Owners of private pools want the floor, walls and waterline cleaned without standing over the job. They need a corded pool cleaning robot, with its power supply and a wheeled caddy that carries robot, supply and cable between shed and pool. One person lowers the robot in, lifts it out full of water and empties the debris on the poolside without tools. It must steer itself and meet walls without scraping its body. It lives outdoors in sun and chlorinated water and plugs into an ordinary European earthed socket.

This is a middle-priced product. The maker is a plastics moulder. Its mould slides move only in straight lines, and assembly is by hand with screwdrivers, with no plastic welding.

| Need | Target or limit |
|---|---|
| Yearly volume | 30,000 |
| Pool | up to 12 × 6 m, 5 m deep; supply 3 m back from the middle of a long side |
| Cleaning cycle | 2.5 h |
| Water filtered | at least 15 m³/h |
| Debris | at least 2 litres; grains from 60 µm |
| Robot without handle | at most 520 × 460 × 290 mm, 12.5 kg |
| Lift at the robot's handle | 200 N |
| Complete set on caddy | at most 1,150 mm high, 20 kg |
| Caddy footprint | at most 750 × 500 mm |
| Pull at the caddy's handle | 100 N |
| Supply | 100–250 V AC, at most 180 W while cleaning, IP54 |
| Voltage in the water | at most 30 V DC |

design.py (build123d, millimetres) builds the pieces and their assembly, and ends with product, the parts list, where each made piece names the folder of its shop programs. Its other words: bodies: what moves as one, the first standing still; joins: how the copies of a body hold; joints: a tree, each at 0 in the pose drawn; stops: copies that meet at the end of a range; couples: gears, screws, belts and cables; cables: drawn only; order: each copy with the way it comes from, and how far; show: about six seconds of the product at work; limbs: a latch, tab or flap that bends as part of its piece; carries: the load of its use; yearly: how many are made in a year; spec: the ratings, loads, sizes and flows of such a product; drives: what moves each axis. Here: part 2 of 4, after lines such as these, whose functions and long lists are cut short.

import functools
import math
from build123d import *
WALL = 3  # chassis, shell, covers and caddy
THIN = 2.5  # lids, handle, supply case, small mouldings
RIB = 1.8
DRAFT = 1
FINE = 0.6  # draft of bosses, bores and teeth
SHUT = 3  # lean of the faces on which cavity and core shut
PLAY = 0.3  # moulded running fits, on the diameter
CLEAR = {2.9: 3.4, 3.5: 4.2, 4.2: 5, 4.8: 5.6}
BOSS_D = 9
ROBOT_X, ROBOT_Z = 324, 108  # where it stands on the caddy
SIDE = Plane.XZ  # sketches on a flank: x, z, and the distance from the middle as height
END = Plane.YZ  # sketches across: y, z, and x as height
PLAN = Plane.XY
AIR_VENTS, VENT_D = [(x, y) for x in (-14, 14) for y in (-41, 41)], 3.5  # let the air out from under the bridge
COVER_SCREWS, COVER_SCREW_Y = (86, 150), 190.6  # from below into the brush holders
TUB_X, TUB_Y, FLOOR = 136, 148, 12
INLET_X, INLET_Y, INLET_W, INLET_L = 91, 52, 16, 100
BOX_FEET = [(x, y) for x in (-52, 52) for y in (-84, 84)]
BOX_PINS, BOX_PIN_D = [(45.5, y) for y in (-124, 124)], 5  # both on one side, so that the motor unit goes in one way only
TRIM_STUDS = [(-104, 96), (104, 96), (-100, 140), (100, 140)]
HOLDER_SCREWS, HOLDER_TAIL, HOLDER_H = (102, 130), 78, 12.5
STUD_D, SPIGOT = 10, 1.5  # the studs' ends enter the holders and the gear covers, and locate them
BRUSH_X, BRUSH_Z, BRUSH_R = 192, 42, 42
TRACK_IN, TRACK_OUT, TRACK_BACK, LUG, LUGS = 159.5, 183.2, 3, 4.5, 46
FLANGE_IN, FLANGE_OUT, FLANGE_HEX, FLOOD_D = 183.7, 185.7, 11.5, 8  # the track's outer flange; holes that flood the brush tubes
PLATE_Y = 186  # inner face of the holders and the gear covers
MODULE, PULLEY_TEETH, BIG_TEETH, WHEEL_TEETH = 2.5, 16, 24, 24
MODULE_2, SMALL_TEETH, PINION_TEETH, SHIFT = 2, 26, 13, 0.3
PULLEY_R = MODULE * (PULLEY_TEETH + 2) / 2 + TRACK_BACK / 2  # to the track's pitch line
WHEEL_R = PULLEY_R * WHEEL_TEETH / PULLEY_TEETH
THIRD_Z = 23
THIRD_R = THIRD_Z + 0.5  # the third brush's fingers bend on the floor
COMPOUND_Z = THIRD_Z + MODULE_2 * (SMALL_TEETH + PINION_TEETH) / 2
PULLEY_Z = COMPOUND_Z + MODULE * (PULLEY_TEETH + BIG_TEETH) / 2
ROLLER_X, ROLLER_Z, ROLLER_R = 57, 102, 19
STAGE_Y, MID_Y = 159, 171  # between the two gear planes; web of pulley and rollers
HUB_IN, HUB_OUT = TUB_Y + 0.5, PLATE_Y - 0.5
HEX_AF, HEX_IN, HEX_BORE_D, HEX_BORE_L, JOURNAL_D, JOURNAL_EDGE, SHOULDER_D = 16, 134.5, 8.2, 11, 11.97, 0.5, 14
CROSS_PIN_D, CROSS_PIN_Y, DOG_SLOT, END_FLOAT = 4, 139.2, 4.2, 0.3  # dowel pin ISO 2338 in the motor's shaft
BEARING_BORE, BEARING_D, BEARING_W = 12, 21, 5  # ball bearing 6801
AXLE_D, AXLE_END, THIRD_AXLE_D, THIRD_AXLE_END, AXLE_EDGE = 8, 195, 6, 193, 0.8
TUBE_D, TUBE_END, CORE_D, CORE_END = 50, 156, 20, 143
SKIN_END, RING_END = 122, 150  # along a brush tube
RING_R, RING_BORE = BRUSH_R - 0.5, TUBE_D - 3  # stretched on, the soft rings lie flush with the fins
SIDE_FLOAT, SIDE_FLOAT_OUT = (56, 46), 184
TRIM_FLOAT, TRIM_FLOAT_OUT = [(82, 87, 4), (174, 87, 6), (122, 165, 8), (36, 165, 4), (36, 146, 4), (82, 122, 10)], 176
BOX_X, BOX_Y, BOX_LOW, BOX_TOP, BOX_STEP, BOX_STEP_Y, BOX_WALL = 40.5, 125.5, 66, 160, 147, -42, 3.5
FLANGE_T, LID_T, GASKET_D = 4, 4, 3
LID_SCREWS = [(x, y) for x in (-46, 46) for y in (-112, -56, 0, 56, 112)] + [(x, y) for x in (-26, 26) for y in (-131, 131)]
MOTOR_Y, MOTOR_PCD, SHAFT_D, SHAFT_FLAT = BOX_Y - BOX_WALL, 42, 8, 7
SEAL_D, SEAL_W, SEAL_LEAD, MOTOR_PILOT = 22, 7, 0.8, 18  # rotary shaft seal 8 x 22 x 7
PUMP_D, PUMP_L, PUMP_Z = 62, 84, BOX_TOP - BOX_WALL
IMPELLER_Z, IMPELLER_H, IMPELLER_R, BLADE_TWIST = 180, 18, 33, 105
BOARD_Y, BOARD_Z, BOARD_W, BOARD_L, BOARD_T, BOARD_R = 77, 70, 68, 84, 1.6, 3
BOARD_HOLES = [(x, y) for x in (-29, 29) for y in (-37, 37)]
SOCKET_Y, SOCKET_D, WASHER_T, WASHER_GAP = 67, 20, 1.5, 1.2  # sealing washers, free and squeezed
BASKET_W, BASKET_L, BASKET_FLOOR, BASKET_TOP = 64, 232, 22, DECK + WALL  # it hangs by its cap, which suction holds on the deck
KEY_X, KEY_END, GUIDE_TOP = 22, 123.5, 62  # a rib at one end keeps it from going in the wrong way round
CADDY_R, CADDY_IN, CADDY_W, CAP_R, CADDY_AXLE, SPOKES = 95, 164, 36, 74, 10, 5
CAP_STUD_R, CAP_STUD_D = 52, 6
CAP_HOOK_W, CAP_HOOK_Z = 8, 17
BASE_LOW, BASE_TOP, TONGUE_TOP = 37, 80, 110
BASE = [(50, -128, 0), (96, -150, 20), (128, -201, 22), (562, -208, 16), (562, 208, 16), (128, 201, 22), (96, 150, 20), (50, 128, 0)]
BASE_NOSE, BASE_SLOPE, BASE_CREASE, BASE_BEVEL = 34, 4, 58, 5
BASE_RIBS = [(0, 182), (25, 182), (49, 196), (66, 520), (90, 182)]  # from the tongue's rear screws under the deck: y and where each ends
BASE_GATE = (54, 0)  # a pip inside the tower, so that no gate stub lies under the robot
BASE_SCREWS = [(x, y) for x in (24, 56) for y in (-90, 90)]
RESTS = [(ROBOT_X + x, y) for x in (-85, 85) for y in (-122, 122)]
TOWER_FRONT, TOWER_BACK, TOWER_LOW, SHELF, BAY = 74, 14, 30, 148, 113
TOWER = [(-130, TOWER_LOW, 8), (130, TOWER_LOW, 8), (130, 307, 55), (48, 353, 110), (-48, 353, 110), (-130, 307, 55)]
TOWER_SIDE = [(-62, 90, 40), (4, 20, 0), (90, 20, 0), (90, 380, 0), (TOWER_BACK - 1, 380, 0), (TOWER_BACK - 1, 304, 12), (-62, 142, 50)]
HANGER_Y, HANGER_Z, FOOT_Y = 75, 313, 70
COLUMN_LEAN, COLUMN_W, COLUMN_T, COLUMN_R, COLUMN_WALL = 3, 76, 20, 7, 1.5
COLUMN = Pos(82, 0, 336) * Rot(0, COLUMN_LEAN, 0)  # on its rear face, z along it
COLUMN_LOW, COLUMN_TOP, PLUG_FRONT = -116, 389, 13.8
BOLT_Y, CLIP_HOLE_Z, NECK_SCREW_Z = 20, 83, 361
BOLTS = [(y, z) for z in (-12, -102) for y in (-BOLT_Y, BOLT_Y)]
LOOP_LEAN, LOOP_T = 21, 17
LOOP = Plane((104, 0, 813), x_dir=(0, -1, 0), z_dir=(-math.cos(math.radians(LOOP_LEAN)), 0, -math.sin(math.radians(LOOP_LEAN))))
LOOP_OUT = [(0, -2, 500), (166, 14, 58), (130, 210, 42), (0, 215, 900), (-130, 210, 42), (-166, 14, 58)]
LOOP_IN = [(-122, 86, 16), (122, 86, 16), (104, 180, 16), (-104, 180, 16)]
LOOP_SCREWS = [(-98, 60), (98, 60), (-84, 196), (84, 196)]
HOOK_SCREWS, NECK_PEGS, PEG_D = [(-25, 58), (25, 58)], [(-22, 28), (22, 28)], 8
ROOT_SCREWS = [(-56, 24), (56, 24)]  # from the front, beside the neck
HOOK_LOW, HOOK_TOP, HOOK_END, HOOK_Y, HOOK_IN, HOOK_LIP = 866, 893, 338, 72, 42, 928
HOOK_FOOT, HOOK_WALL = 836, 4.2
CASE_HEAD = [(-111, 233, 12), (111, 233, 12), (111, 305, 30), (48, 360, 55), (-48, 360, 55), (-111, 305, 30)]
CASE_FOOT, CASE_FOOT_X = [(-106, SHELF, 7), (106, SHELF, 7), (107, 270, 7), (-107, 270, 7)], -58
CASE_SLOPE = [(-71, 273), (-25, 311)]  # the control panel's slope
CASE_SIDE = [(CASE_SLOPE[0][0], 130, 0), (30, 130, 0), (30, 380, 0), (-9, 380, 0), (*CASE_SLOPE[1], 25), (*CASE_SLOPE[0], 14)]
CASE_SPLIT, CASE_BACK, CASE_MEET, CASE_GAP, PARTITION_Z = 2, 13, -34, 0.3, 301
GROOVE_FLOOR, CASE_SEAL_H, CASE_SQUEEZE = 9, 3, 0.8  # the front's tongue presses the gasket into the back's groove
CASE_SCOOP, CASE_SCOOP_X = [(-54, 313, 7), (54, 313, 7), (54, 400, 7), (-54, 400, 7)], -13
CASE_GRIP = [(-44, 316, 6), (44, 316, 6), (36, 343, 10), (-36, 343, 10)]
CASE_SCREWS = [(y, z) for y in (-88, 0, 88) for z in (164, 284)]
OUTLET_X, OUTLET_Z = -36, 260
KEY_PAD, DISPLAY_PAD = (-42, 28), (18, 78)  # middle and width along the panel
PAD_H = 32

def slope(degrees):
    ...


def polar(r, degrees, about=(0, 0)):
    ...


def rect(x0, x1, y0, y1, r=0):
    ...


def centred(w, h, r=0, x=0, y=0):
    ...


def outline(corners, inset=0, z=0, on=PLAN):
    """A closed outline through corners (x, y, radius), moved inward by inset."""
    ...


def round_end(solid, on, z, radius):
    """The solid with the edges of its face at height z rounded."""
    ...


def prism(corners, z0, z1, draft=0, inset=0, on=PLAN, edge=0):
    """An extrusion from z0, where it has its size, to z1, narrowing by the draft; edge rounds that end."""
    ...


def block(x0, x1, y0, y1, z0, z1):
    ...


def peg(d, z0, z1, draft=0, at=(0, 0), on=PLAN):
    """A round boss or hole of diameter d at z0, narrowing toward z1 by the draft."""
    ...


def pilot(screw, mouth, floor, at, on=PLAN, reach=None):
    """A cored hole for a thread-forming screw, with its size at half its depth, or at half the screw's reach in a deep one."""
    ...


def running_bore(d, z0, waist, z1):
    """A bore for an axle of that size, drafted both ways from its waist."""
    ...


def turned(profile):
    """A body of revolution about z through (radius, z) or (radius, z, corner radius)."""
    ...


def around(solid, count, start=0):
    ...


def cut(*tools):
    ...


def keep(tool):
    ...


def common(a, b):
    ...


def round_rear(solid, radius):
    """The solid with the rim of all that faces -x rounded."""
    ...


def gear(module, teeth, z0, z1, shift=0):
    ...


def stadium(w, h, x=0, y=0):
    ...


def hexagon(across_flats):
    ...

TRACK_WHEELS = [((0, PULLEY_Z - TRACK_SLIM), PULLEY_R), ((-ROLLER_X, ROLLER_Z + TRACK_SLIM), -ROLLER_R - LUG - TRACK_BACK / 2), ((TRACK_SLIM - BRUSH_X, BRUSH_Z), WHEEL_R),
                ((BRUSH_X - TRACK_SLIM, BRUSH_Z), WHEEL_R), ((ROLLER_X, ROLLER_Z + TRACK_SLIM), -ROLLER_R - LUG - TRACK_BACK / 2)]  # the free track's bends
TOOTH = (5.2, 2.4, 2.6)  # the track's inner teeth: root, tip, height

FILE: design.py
@functools.cache
def track_runs():
    """The pitch line from the pulley's top round to it again: (length, an arc's centre or a straight's start, normal's angle at the start, radius or 0)."""
    runs, angle = [], 90
    for (a, r), (b, next_r) in zip(TRACK_WHEELS, TRACK_WHEELS[1:] + TRACK_WHEELS[:1]):
        leave = math.degrees(math.atan2(b[1] - a[1], b[0] - a[0]) - math.acos((r - next_r) / math.dist(a, b)))
        wrap = (leave - angle) % 360 if r > 0 else (angle - leave) % 360
        runs += [(math.radians(wrap) * abs(r), a, angle, r), (math.dist(polar(r, leave, a), polar(next_r, leave, b)), polar(r, leave, a), leave, 0)]
        angle = leave
    return runs + [(math.radians((90 - angle) % 360) * PULLEY_R, TRACK_WHEELS[0][0], angle, PULLEY_R)]


def track_length():
    return sum(run[0] for run in track_runs())


def track_teeth():
    """Stretched on, they have the pulley's pitch."""
    return round(1.01 * track_length() / (2 * math.pi * PULLEY_R / PULLEY_TEETH))


def on_track(s, out=0):
    """The point at s along the pitch line and that far outside it, and the angle of the outward normal."""
    s %= track_length()
    for length, start, angle, r in track_runs():
        if s <= length + 1e-9:
            angle += math.degrees(s / r) if r else 0
            return Vector(polar(r + out, angle, start if r else polar(s, angle + 90, start))), angle
        s -= length


def toothed_side(count, out, root, tip, height):
    pitch, edges = track_length() / count, []
    for k in range(count):
        s = k * pitch
        corners = [on_track(s + along, out + up)[0] for along, up in ((-root / 2, 0), (-tip / 2, height), (tip / 2, height), (root / 2, 0))]
        edges += [Edge.make_line(a, b) for a, b in zip(corners, corners[1:])]
        a, b, c = corners[-1], on_track(s + pitch / 2, out)[0], on_track(s + pitch - root / 2, out)[0]
        edges.append(Edge.make_three_point_arc(a, b, c) if (b - a).cross(c - a).length > 0.05 else Edge.make_line(a, c))
    return Wire(edges)


def make_track():
    """Drawn and moulded at its free length, 10 mm short of its way round the wheels."""
    band = Face(toothed_side(LUGS, TRACK_BACK / 2, 6, 3.6, LUG - 0.1), [toothed_side(track_teeth(), -TRACK_BACK / 2, *TOOTH[:2], -TOOTH[2])])
    with BuildPart() as track:
        extrude(band.moved(Pos(0, 0, TRACK_IN)), amount=TRACK_OUT - TRACK_IN, dir=(0, 0, 1))
    return track.part


def wheel_phase(run):
    """How a brush gear is turned so that the track's teeth lie in its gaps."""
    pitch = track_length() / track_teeth()
    middle = sum(r[0] for r in track_runs()[:run]) + track_runs()[run][0] / 2
    return on_track(round(middle / pitch) * pitch)[1]


def mate_phase(phase, teeth, mate_teeth):
    """How a gear straight below another is turned to mesh with it."""
    return 90 + 180 / mate_teeth - (phase + 90) * teeth / mate_teeth


PULLEY_PHASE = 180 / PULLEY_TEETH  # a gap at the top, over the hexagon's flat
COMPOUND_PHASE = mate_phase(PULLEY_PHASE, PULLEY_TEETH, BIG_TEETH)
PINION_PHASE = mate_phase(COMPOUND_PHASE, SMALL_TEETH, PINION_TEETH)


def ring_pocket(r0, r1, mouth, floor):
    lean = abs(mouth - floor) * slope(DRAFT)
    return turned([(r0, mouth), (r1, mouth), (r1 - lean, floor), (r0 + lean, floor)])


def hub(outer, bore, z0, waist, z1):
    """A tube that is drafted both ways from its waist."""
    low, high = (waist - z0) * slope(FINE), (z1 - waist) * slope(FINE)
    return turned([(bore / 2 + low, z0), (outer / 2 - low, z0), (outer / 2, waist), (outer / 2 - high, z1), (bore / 2 + high, z1), (bore / 2, waist)])


def make_drive_pulley():
    with BuildPart() as pulley:
        add([gear(MODULE, PULLEY_TEETH, MID_Y, end).rotate(Axis.Z, PULLEY_PHASE) for end in (STAGE_Y + 0.5, HUB_OUT - 0.5)])
        cut(ring_pocket(10, 15, HUB_OUT, MID_Y + 1.5), ring_pocket(10, 15, STAGE_Y, MID_Y - 1.5))
        add([peg(HEX_AF + 7.2, MID_Y, end, DRAFT) for end in (HUB_IN, HUB_OUT)])
        cut(*(prism(hexagon(HEX_AF + 0.15), MID_Y, end, -FINE) for end in (HUB_IN - 1, HUB_OUT + 1)))
    return pulley.part


def make_compound_gear():
    with BuildPart() as wheel:
        add([gear(MODULE, BIG_TEETH, STAGE_Y, MID_Y), gear(MODULE_2, SMALL_TEETH, STAGE_Y, HUB_IN + 0.5, -SHIFT)])
        spokes = around(prism(rect(5, 26, -1, 1), STAGE_Y, MID_Y - 1, FINE), 8)
        cut(ring_pocket(7, 24.5, MID_Y + 1, STAGE_Y + 2.5).cut(*spokes), ring_pocket(7, 20.5, HUB_IN, STAGE_Y - 0.5))
        add(hub(16, 8, HUB_IN, STAGE_Y, HUB_OUT))
        cut(stud_bore())
    return wheel.part


def stud_bore():
    """Follows the taper of a chassis stud."""
    return peg(STUD_D + PLAY, TUB_Y - 1, PLATE_Y, FINE)


def make_guide_roller():
    with BuildPart() as roller:
        add(hub(2 * ROLLER_R, 2 * ROLLER_R - 5, STAGE_Y, MID_Y, HUB_OUT - 0.5))
        add([peg(2 * ROLLER_R - 2, MID_Y - 1.25, MID_Y + 1.25), hub(15.6, 8, HUB_IN, MID_Y, HUB_OUT)])
        cut(stud_bore())
    return roller.part


def sleeve_keys(d, end):
    """Two ribs along a tube of diameter d at end, which keep its sleeve from turning."""
    sections = [(end, d / 2, 1.8, 0.6, 0.8), (1, d / 2 - (end - 1) * slope(FINE), 1.1, 0.2, 0.4)]
    return around(Solid.make_loft([outline([(r - 0.8, -root, 0), (r + high, -tip, 0), (r + high, tip, 0), (r - 0.8, root, 0)], z=z) for z, r, root, tip, high in sections], ruled=True), 2, 90)


def make_brush_tube():
    with BuildPart() as tube:
        add([peg(TUBE_D, TUBE_END, 0.5, FINE), *sleeve_keys(TUBE_D, TUBE_END)])
        cut(peg(TUBE_D - 2 * THIN, TUBE_END, WALL, FINE).cut(peg(AXLE_D + 4.6, 0, 9, FINE)), peg(AXLE_D + PLAY, 0, 10), *drive_notches(TUBE_D, TUBE_END))
        cut(*around(peg(FLOOD_D, 0, WALL + 1, at=(16, 0)), 6))
    return tube.part


def drive_notches(d, end, play=0):
    """Three notches in a tube's mouth; with play, the dogs that drive them."""
    return around(prism(rect(d / 2 - 3.4, d / 2 + 1 - 12 * play, play - d / 10, d / 10 - play), end + 0.01, end - 6 + 3 * play, 3), 3)


def make_brush_gear():
    tip, web = WHEEL_R - TRACK_BACK / 2, TUBE_END + WALL
    teeth = [(*polar(r, 360 * (k + 0.5) / WHEEL_TEETH + hand * math.degrees(w / 2 / r)), 0) for k in range(WHEEL_TEETH) for r, w, hand in ((tip - 3, 5, -1), (tip, 2.9, -1), (tip, 2.9, 1), (tip - 3, 5, 1))]
    with BuildPart() as wheel:
        add([peg(2 * tip + 7, TUBE_END, web), prism(teeth, web, FLANGE_IN, FINE), peg(TUBE_D - 2 * THIN - 0.15, TUBE_END, TUBE_END - 12, FINE)])
        add(drive_notches(TUBE_D, TUBE_END, 0.1))
        spokes = around(prism(rect(5, tip - 4, -1.1, 1.1), web - 1, HUB_OUT - 8, FINE), 6)
        cut(ring_pocket(6, tip - 5.5, HUB_OUT, web).cut(*spokes), peg(TUBE_D - 4 * THIN, TUBE_END - 13, TUBE_END, DRAFT))
        add([peg(AXLE_D + 6, web - 1, FLANGE_IN, FINE), prism(hexagon(FLANGE_HEX), FLANGE_IN, FLANGE_OUT, FINE)])
        cut(running_bore(AXLE_D, TUBE_END - 1, MID_Y, HUB_OUT + 1), *around(peg(FLOOD_D, TUBE_END - 1, web + 1, at=(15, 0)), 6, 30))
    return wheel.part


def make_track_flange():
    """On the gear's hexagon, shut in by the holder: it keeps the track on the gear."""
    with BuildPart() as flange:
        add(peg(2 * WHEEL_R + 4, FLANGE_IN, FLANGE_OUT, DRAFT))
        cut(prism(hexagon(FLANGE_HEX + 0.1), FLANGE_IN - 1, FLANGE_OUT + 1, -FINE), *around(peg(FLOOD_D, FLANGE_IN - 1, FLANGE_OUT + 1, at=(24, 0)), 6))
    return flange.part


def fin_offset(d):
    """How far a swept fin's middle plane passes from the axis."""
    return d / 6


def finned_sleeve(d, end, z1, reach, fins, pitch):
    """A soft sleeve that is stretched over a tube of diameter d at end: swept fins, slit into fingers."""
    root, y = math.sqrt((d / 2 - 0.4) ** 2 - fin_offset(d) ** 2), -fin_offset(d)
    tip = math.sqrt(reach ** 2 - (fin_offset(d) + 0.8) ** 2)
    with BuildPart() as sleeve:
        add(peg(d + 3.6, end, 2, FINE))
        add(around(prism([(root - 0.5, y - 1.3, 0), (tip, y - 0.8, 0), (tip, y + 0.8, 0), (root + 0.5, y + 1.3, 0)], 2, z1), fins))
        cut(peg(0.98 * d, end, 1, FINE), peg(3 * reach, z1, end + 1), *sleeve_keys(d, end))
        cut(*(turned(rect(reach - 6, reach + 1, z - 1, z + 1)) for z in range(2 + pitch, int(z1) - 4, pitch)))
    return sleeve.part


def make_brush_skin():
    return finned_sleeve(TUBE_D, TUBE_END, SKIN_END, BRUSH_R, 16, 15)


def make_climbing_ring():
    with BuildPart() as ring:
        with BuildSketch(Plane.XY.offset(SKIN_END)):
            Circle(RING_R)
            Circle(RING_BORE / 2, mode=Mode.SUBTRACT)
        extrude(amount=RING_END - SKIN_END)
    return ring.part


def make_third_brush_core():
    with BuildPart() as core:
        add([peg(CORE_D, CORE_END - 0.5, 0.5, FINE), *sleeve_keys(CORE_D, CORE_END - 0.5)])
        cut(peg(CORE_D - 2 * THIN, CORE_END - 0.5, 4, FINE), peg(THIRD_AXLE_D + PLAY, 0, 5))
        add(core_keys(0))
    return core.part


def core_keys(play):
    """Two flats along the bore of the third brush's core, which its pinion drives."""
    z0 = 3 if not play else CORE_END - 14
    flat = 4.6 + (z0 - 3) * slope(FINE) - play
    wedge = prism([(flat, z0, 0), (CORE_D, z0, 0), (CORE_D, CORE_END - 0.5, 0), (flat + (CORE_END - 0.5 - z0) * slope(FINE), CORE_END - 0.5, 0)], -10, 10, on=SIDE)
    return around(common(wedge, peg(CORE_D - 2, CORE_END, 0, FINE)).solid(), 2)


def make_third_brush_skin():
    return finned_sleeve(CORE_D, CORE_END - 0.5, CORE_END - 5, THIRD_R, 8, 17)


def make_brush_pinion():
    with BuildPart() as pinion:
        add([gear(MODULE_2, PINION_TEETH, HUB_IN, STAGE_Y - 1.2, SHIFT), peg(CORE_D - 2 * THIN - 0.05, HUB_IN, CORE_END - 12, FINE)])
        cut(*core_keys(0.1), ring_pocket(5.6, 8.8, STAGE_Y, HUB_IN + 1))
        add(peg(11.4, HUB_IN, HUB_OUT, FINE))  # its hub runs against the gear cover
        cut(running_bore(THIRD_AXLE_D, CORE_END - 13, HUB_IN, HUB_OUT + 1))
    return pinion.part


def make_hex_pin():
    """Pushed loosely onto the motor's shaft, its slot over the cross pin: it floats there, and runs in one bearing."""
    end, shoulder, bore, floor = PLATE_Y + BEARING_W, PLATE_Y - END_FLOAT, HEX_BORE_D / 2, HEX_IN + HEX_BORE_L
    with BuildPart() as pin:
        with BuildSketch(Plane.XY.offset(HEX_IN)):
            RegularPolygon(HEX_AF / 2, 6, major_radius=False)
        extrude(amount=end - HEX_IN)
        keep(turned([(0, HEX_IN), (SHOULDER_D / 2 + 3, HEX_IN), (SHOULDER_D / 2 + 3, shoulder - 3), (SHOULDER_D / 2, shoulder), (JOURNAL_D / 2, shoulder),
                     (JOURNAL_D / 2, end - JOURNAL_EDGE), (JOURNAL_D / 2 - JOURNAL_EDGE, end), (0, end)]))
        cut(turned([(0, HEX_IN - 1), (bore + 1.5, HEX_IN - 1), (bore, HEX_IN + 0.5), (bore, floor), (0, floor + bore / slope(59))]))
        cut(block(-DOG_SLOT / 2, DOG_SLOT / 2, -HEX_AF, HEX_AF, HEX_IN - 1, CROSS_PIN_Y + CROSS_PIN_D / 2 + 2 * END_FLOAT))
    return pin.part


def make_brush_axle():
    with BuildPart() as axle:
        Cylinder(AXLE_D / 2, 2 * AXLE_END)
        chamfer(axle.edges().filter_by(GeomType.CIRCLE), AXLE_EDGE)
    return axle.part


def make_third_brush_axle():
    with BuildPart() as axle:
        Cylinder(THIRD_AXLE_D / 2, 2 * THIRD_AXLE_END)
        chamfer(axle.edges().filter_by(GeomType.CIRCLE), AXLE_EDGE)
    return axle.part


def rimmed_plate(corners, height):
    """A plate on the studs with a rim standing outward."""
    return prism(corners, PLATE_Y, PLATE_Y + height, DRAFT).cut(prism(corners, PLATE_Y + THIN, PLATE_Y + height + 1, -DRAFT, 2.3))


def axle_socket(d, end, at):
    """A blind seat for an axle's end: its boss and its bore."""
    return peg(d + 5.4, PLATE_Y + 1, end + 2.6, DRAFT, at), peg(d + 0.4, PLATE_Y - 1, end + 0.3, FINE, at)


def stud_seat(at, slot=0):
    """Takes a stud's end, under a raised seat for its screw: the boss, and the recess with its lead-in."""
    d = STUD_D - 2 * (PLATE_Y + 1 - TUB_Y) * slope(FINE) + 0.1
    recess = Solid.make_loft([outline(stadium(d + slot, d, *at), inset, PLATE_Y + z) for inset, z in ((-1.4, -1), (0, 0.4), (0.02, SPIGOT))], ruled=True)
    return peg(d + slot + 4.4, PLATE_Y + 1, PLATE_Y + SPIGOT + THIN, DRAFT, at), recess


def holder_pilots(hand):
    """For the side cover's screws, from one edge to the middle."""
    return [pilot(4.2, hand * (HOLDER_H + 1), -hand * 0.01, (x - BRUSH_X, COVER_SCREW_Y), SIDE) for x in COVER_SCREWS]


def make_brush_holder():
    """x from the brush's axis, outward."""
    tail, neck = HOLDER_TAIL - BRUSH_X, COVER_SCREWS[1] - BRUSH_X + 12
    half = [(tail, HOLDER_H, 3), (neck, HOLDER_H, 10), (-8, 18, 14), (17, 17, 13)]
    boss, bore = axle_socket(AXLE_D, AXLE_END, (0, 0))
    seats, recesses = zip(*(stud_seat((x - BRUSH_X, 0)) for x in HOLDER_SCREWS))
    with BuildPart() as holder:
        add([rimmed_plate(half + [(x, -y, r) for x, y, r in half[::-1]], 8), boss, *seats])
        add([prism(rect(x0, x1, -1, 1), PLATE_Y + 1, PLATE_Y + 7.5, DRAFT) for x0, x1 in ((neck - 9, -5), (5, 15.5))])
        add([prism(centred(8.6, 2 * HOLDER_H, 0, x - BRUSH_X), PLATE_Y, COVER_SCREW_Y + 4.4, DRAFT) for x in COVER_SCREWS])
        cut(bore, *recesses, *holder_pilots(1), *holder_pilots(-1), *(peg(CLEAR[4.2] - 0.4, PLATE_Y - 1, PLATE_Y + 5, at=(x - BRUSH_X, 0)) for x in HOLDER_SCREWS))
    return holder.part


GEAR_COVER_SCREWS = [(-ROLLER_X, ROLLER_Z, SPIGOT), (ROLLER_X, ROLLER_Z, SPIGOT), (0, COMPOUND_Z, 0)]


def make_gear_cover():
    half = [(13, 13, 9), (20, 72, 20), (78, 84, 14), (72, 118, 14), (28, 116, 10), (15, 131, 16)]
    boss, bore = axle_socket(THIRD_AXLE_D, THIRD_AXLE_END, (0, THIRD_Z))
    seats, recesses = zip(stud_seat((-ROLLER_X, ROLLER_Z)), stud_seat((ROLLER_X, ROLLER_Z), 1))
    r = (BEARING_D - 0.02) / 2  # the bearing is pressed in, down to its shoulder
    with BuildPart() as cover:
        add([rimmed_plate(half + [(-x, z, k) for x, z, k in half[::-1]], 6.5), boss, *seats, peg(BEARING_D + 5.4, PLATE_Y + 1, PLATE_Y + BEARING_W + THIN, DRAFT, (0, PULLEY_Z))])
        cut(Pos(0, PULLEY_Z) * turned([(0, PLATE_Y - 1), (r + 1.5, PLATE_Y - 1), (r, PLATE_Y + 0.5), (r - (BEARING_W - 0.5) * slope(FINE), PLATE_Y + BEARING_W), (0, PLATE_Y + BEARING_W)]))
        cut(peg(BEARING_D - 4, PLATE_Y, PLATE_Y + BEARING_W + 0.4, at=(0, PULLEY_Z)), peg(6, PLATE_Y, PLATE_Y + 10, at=(0, PULLEY_Z)))  # closed over the bearing, but for a flushing hole
        cut(bore, *recesses, *(peg(CLEAR[4.2], PLATE_Y - 1, PLATE_Y + 5, at=(x, z)) for x, z, _ in GEAR_COVER_SCREWS))
    return cover.part


def make_side_float():
    with BuildPart() as foam:
        add(prism(centred(*SIDE_FLOAT, 4), TUB_Y, SIDE_FLOAT_OUT, 1.5))
        cut(peg(STUD_D - 1.5, TUB_Y - 1, SIDE_FLOAT_OUT + 1))
    return foam.part


def make_trim_float():
    """Above the track, on two studs: with these the flooded robot would weigh some 0.5 kg, and the shell's floats take off most of that."""
    with BuildPart() as foam:
        add(prism(TRIM_FLOAT, TUB_Y, TRIM_FLOAT_OUT, 1.5))
        cut(*(peg(STUD_D - 1.5, TUB_Y - 1, TRIM_FLOAT_OUT + 1, at=(x, z)) for x, z in TRIM_STUDS if x > 0))
    return foam.part


# ================================================================ robot: motor unit
def box_body(inset=0):
    low = BOX_LOW - bool(inset)
    plan = rect(-BOX_X, BOX_X, -BOX_Y - 0.8, BOX_Y + 0.8, 9)
    body = prism(plan, low, BOX_TOP - inset, FINE, inset, edge=5 - inset)
    return body.cut(prism([(BOX_STEP_Y + inset, BOX_STEP - inset, 4 + inset), (BOX_STEP_Y + inset + 3, 170, 0), (-140, 170, 0), (-140, BOX_STEP - inset, 0)], -60, 60, on=END))


def box_flange(z0, z1):
    ears = [peg(11, z0, z1, FINE, p) for p in BOX_FEET]
    return prism(rect(-51, 51, -136, 136, 12), z0, z1, FINE).fuse(*ears)


def motor_screws():
    return [polar(MOTOR_PCD / 2, 45 + 90 * k) for k in range(4)]


def seal_seat():
    """Along z from the wall's outer face: the motor's pilot bore, the seal's shoulder, its seat and lead-in."""
    r, mouth = SEAL_D / 2, SEAL_W + SEAL_LEAD
    return turned([(0, -BOX_WALL - 0.5), (MOTOR_PILOT / 2, -BOX_WALL - 0.5), (MOTOR_PILOT / 2, 0), (r, 0), (r, mouth - 1.2), (r + 0.6, mouth), (r + 0.6, mouth + 6), (0, mouth + 6)])


def box_end_holes():
    """Seal seat and motor screw holes in one end wall."""
    return [SIDE.location * Pos(0, PULLEY_Z, BOX_Y) * seal_seat()] + [peg(4.4, MOTOR_Y - 0.5, 140, at=(x, PULLEY_Z + z), on=SIDE) for x, z in motor_screws()]


def make_motor_box():
    flange_top = BOX_LOW + FLANGE_T
    with BuildPart() as box:
        add([box_body(), box_flange(BOX_LOW, flange_top)])
        add([peg(8, flange_top - 1, flange_top + 11, DRAFT, p) for p in LID_SCREWS])
        add([prism(centred(*((5, 2.2) if abs(y) < BOX_Y else (2.2, 5)), 0, *((math.copysign(BOX_X + 1, x), y) if abs(y) < BOX_Y else (x, math.copysign(BOX_Y + 1, y)))),
                   flange_top - 1, flange_top + 10, DRAFT) for x, y in LID_SCREWS])
        add(around(peg(SEAL_D + 6.4, MOTOR_Y + 2, BOX_Y + SEAL_W + SEAL_LEAD, DRAFT, (0, PULLEY_Z), SIDE), 2))
        add([peg(9.4, MOTOR_Y + 2, BOX_Y + 0.8, DRAFT, (x, PULLEY_Z + z), SIDE).rotate(Axis.Z, turn) for x, z in motor_screws() for turn in (0, 180)])
        add(peg(SEAL_D + 6.4, BOX_TOP - 1, BOX_TOP + SEAL_W + SEAL_LEAD, DRAFT))
        seats = [s for x, z in motor_screws()[2:] for s in around(prism(rect(x - 3.2, x + 3.2, PULLEY_Z + z - 4, BOX_STEP), MOTOR_Y, BOX_Y, on=SIDE), 2)]  # square seats for the gearmotors
        cut(box_body(BOX_WALL).cut(*seats))
        cut(*(h.rotate(Axis.Z, turn) for h in box_end_holes() for turn in (0, 180)))
        cut(*(prism(stadium(BOX_PIN_D + 0.1, BOX_PIN_D + 0.1 + slot, *p), BOX_LOW - 0.01, flange_top + 1, FINE) for p, slot in zip(BOX_PINS, (0, 1.2))))
        cut(Pos(0, 0, BOX_TOP) * seal_seat(), peg(SOCKET_D, PUMP_Z - 1, 170, at=(0, SOCKET_Y)), *(peg(4.4, PUMP_Z - 1, 170, at=p) for p in motor_screws()))
        cut(*(pilot(3.5, BOX_LOW - 1, flange_top + 9, p) for p in LID_SCREWS), *(peg(CLEAR[4.2], BOX_LOW - 1, flange_top + 1, at=p) for p in BOX_FEET))
    return box.part


GASKET_LINE = rect(-BOX_X + 0.8, BOX_X - 0.8, -BOX_Y - 0.2, BOX_Y + 0.2, 9)
GROOVE_W, GROOVE_H = 3.9, 2.3


def make_box_lid():
    low = BOX_LOW - LID_T
    with BuildPart() as lid:
        add(box_flange(BOX_LOW, low))
        add([prism(centred(78, 2.4, 0, 0, y), low + 1, low - 5, DRAFT) for y in range(-98, 99, 28)] + [prism(centred(2.4, 246), low + 1, low - 4.5, DRAFT)])
        add([peg(6.6, BOX_LOW - 1, end, DRAFT, (x, BOARD_Y + y)) for x, y in BOARD_HOLES for end in (BOARD_Z, low - 3)])
        cut(prism(GASKET_LINE, BOX_LOW - GROOVE_H, BOX_LOW + 1, 0, -GROOVE_W / 2).cut(prism(GASKET_LINE, low, BOX_LOW + 2, 0, GROOVE_W / 2)))
        cut(*(peg(CLEAR[3.5], low - 1, BOX_LOW + 1, at=p) for p in LID_SCREWS), *(peg(CLEAR[4.2], low - 1, BOX_LOW + 1, at=p) for p in BOX_FEET))
        cut(*(peg(BOX_PIN_D + 1.6, low - 1, BOX_LOW + 1, 3, p) for p in BOX_PINS))
        cut(*(pilot(2.9, BOARD_Z + 1, BOARD_Z - 8.6, (x, BOARD_Y + y)) for x, y in BOARD_HOLES))
    return lid.part


def make_box_gasket():
    """A round cord, drawn free; z = 0 is its middle."""
    path = outline(GASKET_LINE)
    cord = Face(Wire.make_circle(GASKET_D / 2, Plane(path @ 0, z_dir=path % 0)))
    with BuildPart() as gasket:
        sweep(cord, path)
    return gasket.part


def blade_sector(r0, r1, a0, a1, z):
    inner, outer = ([Vector(*polar(r, a), z) for a in (a0, (a0 + a1) / 2, a1)] for r in (r0, r1))
    return Face(Wire([Edge.make_three_point_arc(*outer), Edge.make_line(outer[2], inner[2]), Edge.make_three_point_arc(*inner[::-1]), Edge.make_line(inner[0], outer[0])]))


def screwed_up(face):
    """The face swept up along the blades' helix; turning anticlockwise, they lift the water."""
    return Solid.extrude_linear_with_rotation(face, (0, 0, IMPELLER_Z), (0, 0, IMPELLER_H), -BLADE_TWIST)


SHAFT_TOP, IMPELLER_HUB = IMPELLER_Z + 13, 15


def blade_span(r, z0, z1):
    """The sector that one blade covers; its ends blunt the blade's edges."""
    return Solid.extrude(blade_sector(4, r, -BLADE_TWIST - 2, 2, z0), (0, 0, z1 - z0))


def under_blade(r):
    return common(screwed_up(blade_sector(5, r, -BLADE_TWIST - 10, 0, IMPELLER_Z)), blade_span(r + 1, IMPELLER_Z - 1, IMPELLER_Z + IMPELLER_H + 1)).solid()


def make_impeller():
    low, top, flat = IMPELLER_Z - 1, IMPELLER_Z + IMPELLER_H + 1, SHAFT_FLAT - SHAFT_D / 2 + 0.02
    with BuildPart() as impeller:
        add(peg(IMPELLER_HUB, low, top, FINE))
        add(around(common(under_blade(10), peg(IMPELLER_HUB + 0.2, low, top, -FINE)).solid(), 3))  # drafted the other way under the blades
        add(around(common(screwed_up(blade_sector(6, IMPELLER_R, -8, 8, IMPELLER_Z)), blade_span(IMPELLER_R + 1, low, top)).solid(), 3))
        cut(peg(SHAFT_D + 0.04, SHAFT_TOP, low - 1, -FINE).cut(prism(rect(-6, 6, flat, 6), SHAFT_TOP, low - 1, FINE)))
        cut(peg(4.4, SHAFT_TOP - 1, SHAFT_TOP + 4), peg(9, SHAFT_TOP + 3, top + 1, -DRAFT))
    return impeller.part


def make_control_board():
    with BuildPart() as board:
        with BuildSketch():
            RectangleRounded(BOARD_W, BOARD_L, BOARD_R)
            with Locations(*BOARD_HOLES):
                Circle(1.6, mode=Mode.SUBTRACT)
        extrude(amount=BOARD_T)
    return board.part


# ================================================================ robot: filters; x from the basket's middle
def basket(inset=0):
    return prism(centred(BASKET_W, BASKET_L, 5), BASKET_TOP, BASKET_FLOOR + inset, FINE, inset)


def basket_chimney(inset=0):
    return centred(INLET_W + 11.2 - 2 * inset, INLET_L + 11.2 - 2 * inset, 8.4 - inset, 0, INLET_Y)


BASKET_WALL, CHIMNEY_TOP, LIP_Y, VALVE_WALL, VALVE_FLANGE = 2.2, 40, BASKET_L / 2 + 2.4, 1.2, 2


def panel_windows(inset=0):
    top = 94 + (BASKET_TOP - 35) * slope(SHUT)
    return prism([(-94, 36, 6), (94, 36, 6), (top, BASKET_TOP + 1, 0), (-top, BASKET_TOP + 1, 0)], -40, 40, 0, inset, END)


def make_filter_frame():
    floor = BASKET_FLOOR + BASKET_WALL
    with BuildPart() as frame:
        add(basket())
        guides = [prism(centred(2.9, 12, 0, x, y), floor - 1, BASKET_TOP - 50, FINE / 1.2) for x in (-18.3, 18.3) for y in (-110, 110)]
        cut(basket(BASKET_WALL).cut(*guides))
        cut(panel_windows())
        add(prism(basket_chimney(), BASKET_FLOOR + 1, CHIMNEY_TOP, DRAFT))
        add([prism(centred(46, 2, 0, 0, y), BASKET_FLOOR + 1, FLOOR + WALL + 1, DRAFT) for y in (-108, -12, 110.5)])  # feet, to stand it on
        add(prism(rect(KEY_X - 1.8, KEY_X + 1.8, BASKET_L / 2 - 6, KEY_END), BASKET_TOP, BASKET_FLOOR, FINE * 0.85).cut(basket(BASKET_WALL / 2)))
        add([prism(centred(30, 3.4, 0, 0, hand * (LIP_Y - 1.7)), BASKET_TOP, BASKET_TOP - 2.5) for hand in (-1, 1)])  # lips for the cap's hooks
        cut(prism(basket_chimney(BASKET_WALL), BASKET_FLOOR, CHIMNEY_TOP + 1, DRAFT))
    return frame.part


def cap_windows():
    return [prism(centred(16, 2.4, 0, 0, hand * (LIP_Y - 1)), BASKET_TOP + 3, BASKET_TOP - 2.6) for hand in (-1, 1)]


def make_filter_cap():
    top, under = BASKET_TOP + BASKET_WALL, BASKET_TOP - 2.6
    hook = [(LIP_Y + 0.2, top, 0), (LIP_Y + 1.8, top, 0), (LIP_Y + 1.6, under - 3, 0), (LIP_Y + 0.6, under - 3, 0), (LIP_Y - 0.8, under - 0.5, 0), (LIP_Y - 0.8, under, 0), (LIP_Y + 0.2, under, 0)]
    with BuildPart() as cap:
        add(prism(centred(BASKET_W + 5, BASKET_L + 18, 6), BASKET_TOP, top, FINE))
        add(around(prism(hook, -7, 7, on=END), 2))
        add([prism(centred(2, 200, 0, x), BASKET_TOP + 1, BASKET_TOP - 8, DRAFT) for x in (-20.3, 20.3)])  # hold the panels' upper edges
        lip = prism(rect(BASKET_W / 2 - BASKET_WALL - 0.2, BASKET_W / 2 - 0.2, -110, 110), BASKET_TOP + 1, BASKET_TOP - 8, FINE)
        add(around(common(lip, panel_windows(0.1)).solid(), 2))  # closes a window's top: the flow presses the panel's frame on it
        add([prism(centred(2, 40, 0, 0, y), BASKET_TOP + 1, BASKET_TOP - 4, DRAFT) for y in (-92.6, 92.6)])
        add(common(prism(centred(2.8, 130), top - 1, top + 20, DRAFT), prism([(-60, top - 1, 0), (60, top - 1, 0), (44, top + 18, 12), (-44, top + 18, 12)], -5, 5, on=END)))  # finger grip
        cut(*cap_windows(), *around(peg(VENT_D, BASKET_TOP - 1, top + 1, at=(10, 0)), 2))  # the two holes let its air out
    return cap.part


def valve_body(inset=0):
    """A limp sleeve that lines the chimney, with a bead above it and lips that the inflow opens; with an inset, its passage."""
    bead = [] if inset else [(CHIMNEY_TOP, 0), (CHIMNEY_TOP + 0.2, 0.8), (CHIMNEY_TOP + 1.5, 0.8)]
    levels = [(BASKET_FLOOR - VALVE_FLANGE - inset, 0), *bead, (CHIMNEY_TOP + 4, 0)]
    rings = [outline(basket_chimney(BASKET_WALL), inset - out + (z - BASKET_FLOOR) * slope(DRAFT), z) for z, out in levels]
    return Solid.make_loft([*rings, outline(centred(3.8, INLET_L + 4, 1.7, 0, INLET_Y), inset, CHIMNEY_TOP + 48 + inset)], ruled=True)


def make_inlet_valve():
    with BuildPart() as valve:
        add([valve_body(), prism(basket_chimney(), BASKET_FLOOR - VALVE_FLANGE, BASKET_FLOOR, 5)])  # the flange lies under the basket's floor
        cut(valve_body(VALVE_WALL))
    return valve.part


# ================================================================ caddy
def base_body(inset=0):
    """Deck, rests and the tongue that goes into the tower; with an inset, the room under them."""
    low, top = -inset, BASE_TOP - inset
    rings = [outline([(x - BASE_NOSE * z / BASE_TOP if x > 500 else x, y, r) for x, y, r in BASE], inset + z * slope(BASE_SLOPE) + bevel, z) for z, bevel in ((low, 0), (BASE_CREASE, 0), (top, BASE_BEVEL))]
    deck = round_end(Solid.make_loft(rings, ruled=True), PLAN, top, 5 - inset)
    deck = deck.cut(prism(rect(0, TOWER_FRONT + 0.2, -300, 300), -10, 200, -FINE, -inset), prism(rect(190, 470, -48, 48, 20), top + 1, low - 1, 3, -inset))
    tongue = prism(rect(-18, 96, -124, 124, 8), low, TONGUE_TOP - inset, DRAFT, inset, edge=6 - inset)
    rests = [prism(centred(84, 46, 12, x, y), top - 2, ROBOT_Z + FLOOR - inset, 10, inset, edge=4.5 - inset) for x, y in RESTS]
    return deck.fuse(tongue, *rests, peg(22 - 2 * inset, TONGUE_TOP - 2 - inset, ROBOT_Z + FLOOR - inset, 10, BASE_GATE))


def base_undercut():
    """The skirt ends above the floor, but for the two front feet."""
    return [prism([(-60, -10, 0), (534, -10, 0), (492, BASE_LOW, 14), (0, BASE_LOW, 10), (-60, BASE_LOW + 64, 0)], -300, 300, on=SIDE),
            prism([(-172, -10, 0), (172, -10, 0), (150, BASE_LOW + 8, 14), (-150, BASE_LOW + 8, 14)], 485, 600, on=END)]


def base_slots():
    return [prism(centred(6, 26, 2.5, ROBOT_X + x, y), BASE_TOP - WALL - 1, BASE_TOP + 1) for x in range(-30, 31, 15) for y in (-122, -84, 84, 122)]


def make_caddy_base():
    with BuildPart() as base:
        add(base_body())
        ribs = [prism(centred(RIB + 0.7, 420, 0, x), BASE_TOP - 1, low, FINE) for x, low in ((94, BASE_LOW + 2), (138, BASE_LOW + 2), (181, BASE_LOW + 2), (479, BASE_TOP - 24))]
        ribs += [prism(rect(100, 520, y - 1.2, y + 1.2), BASE_TOP - 1, BASE_TOP - 30, FINE) for y in (-180, 180)]
        ribs += [prism(centred(3.2, 250, 0, BASE_SCREWS[0][0]), TONGUE_TOP - 1, BASE_LOW + 2, FINE)]
        ribs += [prism(rect(BASE_SCREWS[0][0], end, y - 1.6, y + 1.6), TONGUE_TOP - 1, BASE_LOW + 1, FINE) for y, end in BASE_RIBS + [(-y, end) for y, end in BASE_RIBS if y]]
        cut(base_body(WALL).cut(*ribs), *base_undercut())
        for p in BASE_SCREWS:
            add([peg(17, TONGUE_TOP - 1, 52, DRAFT, p), peg(10.5, 53, TOWER_LOW, FINE, p)])
            cut(peg(12, TONGUE_TOP + 1, 55, DRAFT, p), pilot(4.8, TOWER_LOW - 1, 56, p))
        cut(tower_prism(-3).cut(tower_prism(WALL)))  # the bosses stand on the tower's floor
        cut(*base_slots(), peg(CADDY_AXLE + PLAY, -130, 130, at=(0, CADDY_R), on=SIDE))
    return base.part


def tower_prism(inset=0):
    return prism(TOWER, TOWER_FRONT + (inset > 0), -80, DRAFT, inset, END)


def tower_body(inset=0):
    """Arch, cheeks and rounded foot; with an inset, the room in them."""
    body = round_rear(common(tower_prism(inset), prism(TOWER_SIDE, -200, 200, 0, inset, SIDE)).solid(), 7 - inset)
    bay = prism(rect(-BAY, BAY, SHELF - 1.3, 420, 4), -80, TOWER_BACK + inset, DRAFT / 1.5, -inset - 1, END)
    return body.cut(bay)


def column_seat(depth=0):
    """All that lies before the column's rear face."""
    return COLUMN * block(-depth, 60, -60, 60, -150, 60)


def bolt_seats():
    """Where the column's bolts pass through the tower: y, z."""
    return [(y, (COLUMN * Pos(0, 0, z)).position.Z) for y, z in BOLTS]


def hanger_windows():
    return [prism(centred(9, 8, 0, y, HANGER_Z + 8), TOWER_BACK + WALL + 1, CASE_BACK - THIN - 0.5, DRAFT, on=END) for y in (-HANGER_Y, HANGER_Y)]


def cheek_slots():
    """Ways for the leads, wide enough for a plug."""
    return [prism(centred(42, 50, 5, y, 261.5), -40, TOWER_BACK + WALL + 0.5, SHUT, on=END) for y in (8.8 - BAY, BAY - 8.8)]

def make_caddy_tower():
    tip = CASE_BACK - THIN - 0.5
    with BuildPart() as tower:
        add(tower_body())
        add([prism(rect(-131.2, 131.2, z, z + 3.2, 1), TOWER_FRONT, 26, DRAFT, on=END) for z in range(152, 280, 7)])  # ribs on the flanks
        ribs = [prism(centred(RIB + 0.9, 200, 0, y, 260), TOWER_BACK + 1, TOWER_FRONT - 4, FINE, on=END) for y in (-BOLT_Y, BOLT_Y)]  # carry the column's moment to the flanks
        ribs += [prism(centred(264, RIB, 0, 0, bolt_seats()[-1][1]), TOWER_FRONT - 4, -30, -FINE, on=END), *(prism(centred(220, RIB + 0.6, 0, 0, z), TOWER_BACK + 1, 42, FINE, on=END) for z in (190, 292))]
        cut(tower_body(WALL).cut(*ribs))
        for p in bolt_seats():
            add(peg(20, TOWER_BACK + 1, 90, DRAFT, p, END).cut(column_seat()))
            cut(peg(15, TOWER_BACK - 1, 90, DRAFT, p, END).cut(column_seat(WALL)), peg(6, 60, 90, at=p, on=END))
        for y in (-HANGER_Y, HANGER_Y):  # hooks for the supply
            add([prism(centred(8, 4, 0, y, HANGER_Z + 2), TOWER_BACK + 1, tip - 3, DRAFT, on=END), prism(centred(7.6, 9, 0, y, HANGER_Z + 6), tip, tip - 3, DRAFT, on=END)])
        add([block(-54, TOWER_BACK + 1, y - 1.4, y + 1.4, SHELF - 4, SHELF - 0.6) for y in (-FOOT_Y, FOOT_Y)])  # level runners on the shelf
        cut(*hanger_windows(), *cheek_slots(), peg(CADDY_AXLE + PLAY, -140, 140, at=(0, CADDY_R), on=SIDE))
        add([peg(13, TOWER_LOW + 2.5, TOWER_LOW, 0, p).cut(tower_prism(1)) for p in BASE_SCREWS])  # flat seats for the screw heads
        cut(*(peg(CLEAR[4.8], TOWER_LOW - 1, TOWER_LOW + 8, at=p) for p in BASE_SCREWS))
    return tower.part


COLUMN_HOLES = [*BOLTS, (0, CLIP_HOLE_Z), (-BOLT_Y, NECK_SCREW_Z), (BOLT_Y, NECK_SCREW_Z)]
COLUMN_DRILL, SPACER_D, SPACER_WALL, SPACER_L = 5.5, 8, 1.4, 19  # spacers keep the bolts from crushing it
SPACER_DRILL = SPACER_D + 0.2


def make_column():
    with BuildPart() as column:
        with BuildSketch(Plane.XY.offset(COLUMN_LOW)):
            with Locations((COLUMN_T / 2, 0)):
                RectangleRounded(COLUMN_T, COLUMN_W, COLUMN_R)
                RectangleRounded(COLUMN_T - 2 * COLUMN_WALL, COLUMN_W - 2 * COLUMN_WALL, COLUMN_R - COLUMN_WALL, mode=Mode.SUBTRACT)
        extrude(amount=COLUMN_TOP - COLUMN_LOW)
        with BuildSketch(Plane.YZ):
            with Locations(*COLUMN_HOLES):
                Circle(COLUMN_DRILL / 2)
        extrude(amount=COLUMN_T, mode=Mode.SUBTRACT)
        cut(*(peg(SPACER_DRILL, COLUMN_T / 2, COLUMN_T, at=p, on=END) for p in BOLTS))
    return column.part


def make_column_spacer():
    with BuildPart() as spacer:
        with BuildSketch():
            Circle(SPACER_D / 2)
            Circle(SPACER_D / 2 - SPACER_WALL, mode=Mode.SUBTRACT)
        extrude(amount=SPACER_L)
    return spacer.part


def neck_line(offset):
    """The neck's middle line in the column's frame, moved forward by offset: foot, bend and top."""
    origin = (COLUMN.inverse() * Pos(LOOP.origin)).position
    bend = COLUMN_LEAN + LOOP_LEAN
    knee = origin.Z - (COLUMN_T / 2 - origin.X) / slope(bend)
    x, z = COLUMN_T / 2 + offset, knee + offset * slope(bend / 2)
    return [(x, COLUMN_TOP - 60), (x, z), polar(100, 90 + bend, (x, z))]


def neck_behind(offset):
    """All that lies behind that line."""
    foot, knee, top = neck_line(offset)
    return prism([(*foot, 0), (*knee, 9 / slope((COLUMN_LEAN + LOOP_LEAN) / 2) + offset), (*polar(140, 90 + COLUMN_LEAN + LOOP_LEAN, knee), 0), (-120, 600, 0), (-120, foot[1], 0)], -80, 80, on=SIDE)


def neck_body(inset=0):
    """A channel that bends back, open to the front; with an inset, its room."""
    half = COLUMN_W / 2 - inset
    rear, front = inset - COLUMN_T / 2, COLUMN_T / 2 + inset
    section = [(front, -half, 0), (front, half, 0), (rear, half - 0.7, COLUMN_R - inset), (rear, 0.7 - half, COLUMN_R - inset)]
    foot, knee, top = (Vector(x, 0, z) for x, z in neck_line(0))
    up = (top - knee).normalized()
    start = Vector(foot.X, 0, COLUMN_TOP + inset)
    path = Wire([Edge.make_line(start, knee - (0, 0, 9)), Edge.make_tangent_arc(knee - (0, 0, 9), (0, 0, 1), knee + up * 9), Edge.make_line(knee + up * 9, top)])
    return Solid.sweep(Face(outline(section, on=Plane(start))), path)


def neck_plug(inset, z0, z1):
    """The end that plugs into the column; with an inset, its room, which is open to the front."""
    wall = COLUMN_WALL + 0.2
    front, half = PLUG_FRONT + 10 * bool(inset), COLUMN_W / 2 - wall
    return prism([(front, -half, 0), (front, half, 0), (wall, half - 0.3, 6), (wall, 0.3 - half, 6)], z0, z1, 0, inset)


def make_neck():
    plug = COLUMN_WALL + 0.2
    with BuildPart() as neck:
        add(neck_body())
        cut(neck_body(WALL))
        add(neck_plug(0, COLUMN_TOP - 50, COLUMN_TOP + 1))
        cut(neck_plug(THIN, COLUMN_TOP - 51, COLUMN_TOP + WALL + 1))
        add([prism(rect(y - 1.3, y + 1.3, COLUMN_TOP - 49.8, COLUMN_TOP + 49), plug + 1, COLUMN_T - plug, FINE, on=END) for y in (-29.4, -10, 0, 10, 29.4)])  # ribs through the plug's root
        for y in (-BOLT_Y, BOLT_Y):
            add(peg(10, plug + 1, COLUMN_T - plug, FINE, (y, NECK_SCREW_Z), END))
            cut(pilot(4.8, COLUMN_T, 0, (y, NECK_SCREW_Z), END))
        for p in NECK_PEGS:
            spot = (COLUMN.inverse() * Pos(LOOP.from_local_coords((*p, COLUMN_T / 2 - WALL / 2)))).position
            cut(peg(PEG_D + 2, spot.X - 6, spot.X + 6, at=(spot.Y, spot.Z), on=END))
    return neck.part


def loop_half(hand, inset=0):
    """One half of the caddy's loop handle (1 rear, -1 front); with an inset, its room."""
    top = hand * (LOOP_T - inset)
    ring = prism(LOOP_OUT, -hand * bool(inset), top, 3, inset).cut(prism(LOOP_IN, -hand * (1 + bool(inset)), top + hand, -3, -inset))
    return round_end(ring.solid(), PLAN, top, 10 - inset)


def neck_notch(hand):
    half, depth = COLUMN_W / 2 + 0.3, COLUMN_T / 2 + 0.2
    return prism([(-half, -hand, 0), (half, -hand, 0), (half - 0.3, hand * depth, 0), (0.3 - half, hand * depth, 0)], 10, -14, on=SIDE)


def make_loop_rear():
    with BuildPart() as rear:
        add(loop_half(1))
        add(prism(centred(60, 68, 5, 0, 44), LOOP_T - 1, LOOP_T + 1.2, 20))  # raised tab over the neck
        seats = [peg(12, LOOP_T, COLUMN_T / 2, DRAFT, p) for p in HOOK_SCREWS] + [peg(PEG_D, LOOP_T, 2, FINE, p) for p in NECK_PEGS] + [peg(BOSS_D, LOOP_T, 0, FINE, p) for p in ROOT_SCREWS]
        cut(loop_half(1, THIN).cut(*seats, *(peg(13, LOOP_T, 0, DRAFT, p) for p in LOOP_SCREWS)), neck_notch(1))
        cut(*(peg(8.8, LOOP_T + 1, WALL, FINE, p) for p in LOOP_SCREWS), *(peg(CLEAR[4.2], -1, WALL + 1, at=p) for p in LOOP_SCREWS))
        cut(*(peg(7, COLUMN_T / 2 - 1, LOOP_T - THIN, DRAFT, p) for p in HOOK_SCREWS), *(peg(3.4, 1, LOOP_T - 1.4, FINE, p) for p in NECK_PEGS), *(pilot(4.2, -1, LOOP_T - 2, p) for p in ROOT_SCREWS))
    return rear.part


def make_loop_front():
    with BuildPart() as front:
        add(loop_half(-1))
        bosses = [peg(BOSS_D, -LOOP_T, 0, FINE, p) for p in LOOP_SCREWS] + [peg(13, -LOOP_T, 0, DRAFT, p) for p in ROOT_SCREWS]
        cut(loop_half(-1, THIN).cut(*bosses), neck_notch(-1))
        cut(*(peg(8.8, -LOOP_T - 1, -WALL, FINE, p) for p in ROOT_SCREWS), *(peg(CLEAR[4.2], 1, -WALL - 1, at=p) for p in ROOT_SCREWS))
        add([peg(10.5, 1 - LOOP_T, COLUMN_T / 2 - WALL, FINE, p) for p in HOOK_SCREWS])  # take the hook's screws and clamp the neck
        cut(*(pilot(4.2, 1, 2 - LOOP_T, p) for p in LOOP_SCREWS), *(pilot(4.8, COLUMN_T / 2, -LOOP_T - 1, p) for p in HOOK_SCREWS))
    return front.part


def hook_opening(inset=0):
    """Between the rails, down to the foot of their braces."""
    return prism(rect(40, HOOK_END - 42, -HOOK_IN, HOOK_IN, 12), HOOK_FOOT, HOOK_TOP + 1, -3, (HOOK_LOW - HOOK_FOOT) * slope(3) - inset)


def hook_body(inset=0):
    """Two rails and an upturned end; with an inset, the room under them."""
    low = HOOK_LOW - bool(inset)
    frame = prism(rect(60, HOOK_END, -HOOK_Y, HOOK_Y, 22), low, HOOK_TOP - inset, 3, inset, edge=6 - inset)
    lip = prism(rect(HOOK_END - 34, HOOK_END - 3, -HOOK_Y + 10, HOOK_Y - 10, 11), low + 0.5 * bool(inset), HOOK_LIP - inset, 4, inset, edge=5 - inset)
    return frame.fuse(lip).cut(hook_opening(inset))


def before_loop(depth):
    """All that lies behind a plane at that depth before the loop's front face."""
    return prism(centred(400, 400), -LOOP_T - depth, 100, on=LOOP)


def hook_holes():
    return [tuple(LOOP.from_local_coords((*p, -LOOP_T - HOOK_WALL / 2))) for p in HOOK_SCREWS]


def make_cable_hook():
    with BuildPart() as hook:
        add(hook_body())
        cut(hook_body(WALL))
        root = common(hook_opening(WALL), prism([(60, HOOK_FOOT, 0), (120, HOOK_FOOT, 0), (175, HOOK_LOW, 0), (175, HOOK_TOP - 4, 0), (60, HOOK_TOP - 4, 0)], -80, 80, on=SIDE))
        add(root.cut(hook_opening().cut(before_loop(HOOK_WALL))))  # the wall that lies on the loop, and its two braces
        cut(before_loop(0))
        cut(*(peg(6.8, x - 6, x + 6, at=(y, z), on=END) for x, y, z in hook_holes()))
    return hook.part


def cap_catches():
    """Windows in the wheel's dish, open toward the caddy, that the cap's barbs catch in."""
    return around(prism(rect(CAP_R - 1.6, CAP_R + 4, -CAP_HOOK_W / 2 - 1, CAP_HOOK_W / 2 + 1), 2, CAP_HOOK_Z + 0.2, DRAFT), SPOKES, 180 / SPOKES)


def make_caddy_wheel():
    """z runs outward from the tread's inner edge."""
    bore = (CADDY_AXLE + PLAY) / 2
    hub_in = 129.2 - CADDY_IN
    with BuildPart() as wheel:
        add(turned([(bore, 18), (bore + 0.5, hub_in), (bore + 2.7, hub_in), (bore + 3.6, 3, 1.5), (CAP_R + 2, 3, 3), (CAP_R + 3, CADDY_W - WALL, 1.5),
                    (CADDY_R - 3.5, CADDY_W - WALL, 2), (CADDY_R - 3, 0), (CADDY_R - 0.4, 0), (CADDY_R + 0.1, CADDY_W, 5), (CAP_R + 0.3, CADDY_W, 1), (CAP_R - 0.5, 6, 1),
                    (bore + 3.2, 6, 1), (bore + 3, 18)]))
        add(around(prism(rect(CAP_R + 1.5, CADDY_R - 2, -1.1, 1.1), CADDY_W - 2, 4, FINE), 20, 9))
        add(around(turned([(0, 5), (CAP_STUD_D / 2, 5), (CAP_STUD_D / 2 - 0.1, 13.4), (CAP_STUD_D / 2 - 0.6, 14), (0, 14)]).moved(Pos(CAP_STUD_R, 0)), SPOKES))
        cut(*around(peg(2.6, 2, 12, FINE, (CAP_STUD_R, 0)), SPOKES), *cap_catches())
    return wheel.part


def cap_pockets(inset=0):
    half = 180 / SPOKES
    corners = [(*polar(r, a), k) for r, a, k in ((35, 13 - half, 3), (66, 7 - half, 4), (70, 0, 50), (66, half - 7, 4), (35, half - 13, 3))]
    return around(prism(corners, CADDY_W + 1, 6 + THIN - inset, 6, -inset), SPOKES)


def make_wheel_cap():
    face = CADDY_W - 1
    with BuildPart() as cap:
        add(turned([(0, face), (0, face - THIN), (CAP_R - 3, face - THIN), (CAP_R - 2.8, face - 7), (CAP_R - 0.5, face - 7), (CAP_R - 0.7, face, 1.5)]))
        add([common(p, peg(2 * CAP_R - 3, 0, face - 1)) for p in cap_pockets(THIN)])
        add(around(peg(CAP_STUD_D + 5, 7, 13, DRAFT, (CAP_STUD_R, 0)), SPOKES))
        cut(*(p.cut(post) for p, post in zip(cap_pockets(), around(peg(CAP_STUD_D + 5, 7, 13, DRAFT, (CAP_STUD_R, 0)), SPOKES))))
        hook = [(CAP_R - x, z, 0) for x, z in ((2.8, face - 6), (2.5, CAP_HOOK_Z - 4), (1, CAP_HOOK_Z - 4), (-0.6, CAP_HOOK_Z - 0.8), (-0.6, CAP_HOOK_Z), (0.5, CAP_HOOK_Z), (0.7, face - 6))]
        add(around(prism(hook, -CAP_HOOK_W / 2, CAP_HOOK_W / 2, on=SIDE), SPOKES, 180 / SPOKES))
        cut(*around(peg(CAP_STUD_D + PLAY + 0.1, 5, 14, FINE, (CAP_STUD_R, 0)), SPOKES), peg(9, face - 4, face + 1))
        cut(turned([(21, face + 0.1), (21.6, face - 0.8), (23, face - 0.8), (23.6, face + 0.1)]))  # ring round the hub
    return cap.part


CADDY_AXLE_END, CLIP_GROOVE_Y, CLIP_GROOVE_D, CLIP_GROOVE_W = 188, CADDY_IN + 18.4, 8, 1.1  # groove for an E-clip DIN 6799


def make_caddy_axle():
    with BuildPart() as axle:
        Cylinder(CADDY_AXLE / 2, 2 * CADDY_AXLE_END)
        chamfer(axle.edges().filter_by(GeomType.CIRCLE), AXLE_EDGE)
        for hand in (-1, 1):
            cut(turned([(r, hand * z) for r, z, _ in rect(CLIP_GROOVE_D / 2, CADDY_AXLE, CLIP_GROOVE_Y, CLIP_GROOVE_Y + CLIP_GROOVE_W)]))
    return axle.part


# ================================================================ supply
def panel_plane():
    """On the case's slope: x across, y up the slope, z out of it."""
    (x0, z0), (x1, z1) = CASE_SLOPE
    return Plane(((x0 + x1) / 2, 0, (z0 + z1) / 2), x_dir=(0, -1, 0), z_dir=(z0 - z1, 0, x1 - x0))


@functools.cache
def case_body(inset=0):
    """The case before its split; with an inset, its room."""
    split = CASE_SPLIT + bool(inset)
    head = round_rear(common(prism(CASE_HEAD, split, -80, DRAFT, inset, END), prism(CASE_SIDE, -200, 200, 0, inset, SIDE)).solid(), 7 - inset)
    body = head.fuse(prism(CASE_FOOT, split, CASE_FOOT_X + inset, DRAFT, inset, END, edge=4.5 - inset))
    return body.cut(prism(CASE_GRIP, CASE_SPLIT + 2, -80, -6, -inset, END), prism(CASE_SCOOP, CASE_SCOOP_X + inset, -80, -6, -inset, END))


def case_band(outer, inner, x0, x1, draft=FINE):
    """A closed band round the electrics, along the rim and the partition, between two distances from the outside."""
    def room(inset, lean):
        both = prism(CASE_HEAD, x0, x1, lean, inset, END).fuse(prism(CASE_FOOT, x0, x1, lean, inset, END))
        return common(both, prism(rect(-200, 200, 100, PARTITION_Z + 1.5), x0, x1, lean, inset, END))

    return room(outer, draft).cut(room(inner, -draft))


def case_slots(x0, x1):
    return [prism(centred(9, 14, 0.5, y, HANGER_Z - 2.6), x0, x1, on=END) for y in (-HANGER_Y, HANGER_Y)]


def case_sockets():
    """Holes for the cable's socket on the right and the cord grip on the left."""
    return [peg(SOCKET_D, 100, 120, at=(OUTLET_X, OUTLET_Z), on=SIDE), peg(16, -100, -120, at=(OUTLET_X, OUTLET_Z), on=SIDE)]


def make_supply_front():
    with BuildPart() as front:
        add(case_body())
        bosses = [peg(BOSS_D, -75, CASE_MEET, FINE, p, END) for p in CASE_SCREWS]
        partition = prism(centred(240, 3, 0, 0, PARTITION_Z), -40, CASE_SPLIT, FINE, on=END)  # keeps rain from the hanging slots off the electrics
        cut(case_body(THIN).cut(*bosses, partition))
        cut(*(common(pilot(4.2, CASE_MEET + 1, -55, p, END), case_body(2.2)) for p in CASE_SCREWS), *case_slots(-40, -5), *case_sockets())
        add([block(-50, CASE_SPLIT, y - 1.2, y + 1.2, SHELF - 0.6, SHELF + 1.5) for y in (-FOOT_Y, FOOT_Y)] + [block(-0.5, CASE_SPLIT, -6, 6, SHELF - 0.6, SHELF + 1)])  # feet
        add(case_band(1.3, THIN, CASE_SPLIT, GROOVE_FLOOR - CASE_SEAL_H + CASE_SQUEEZE))  # tongue
        add([prism(centred(2.4, 1.8, 0, y, z), CASE_SPLIT, CASE_FOOT_X + 6, FINE, on=END) for y in (-106, 106) for z in range(160, 230, 5)])  # fine ribs on the flanks
        cut(prism(centred(16, 12, 2, 0, 253), CASE_SIDE[0][0] + 0.8, CASE_SIDE[0][0] - 2, -20, on=END))  # seat of the badge
        for middle, width in (KEY_PAD, DISPLAY_PAD):
            cut(prism(centred(width + 0.6, PAD_H + 0.6, 6, middle), -0.8, 1, -55, on=panel_plane()))
            spot = panel_plane().from_local_coords((middle, 0, -1.5))
            cut(prism(centred(12, 6, 2, spot.Y, spot.Z), spot.X - 8, spot.X + 8, on=END))  # for the pad's lead
    return front.part
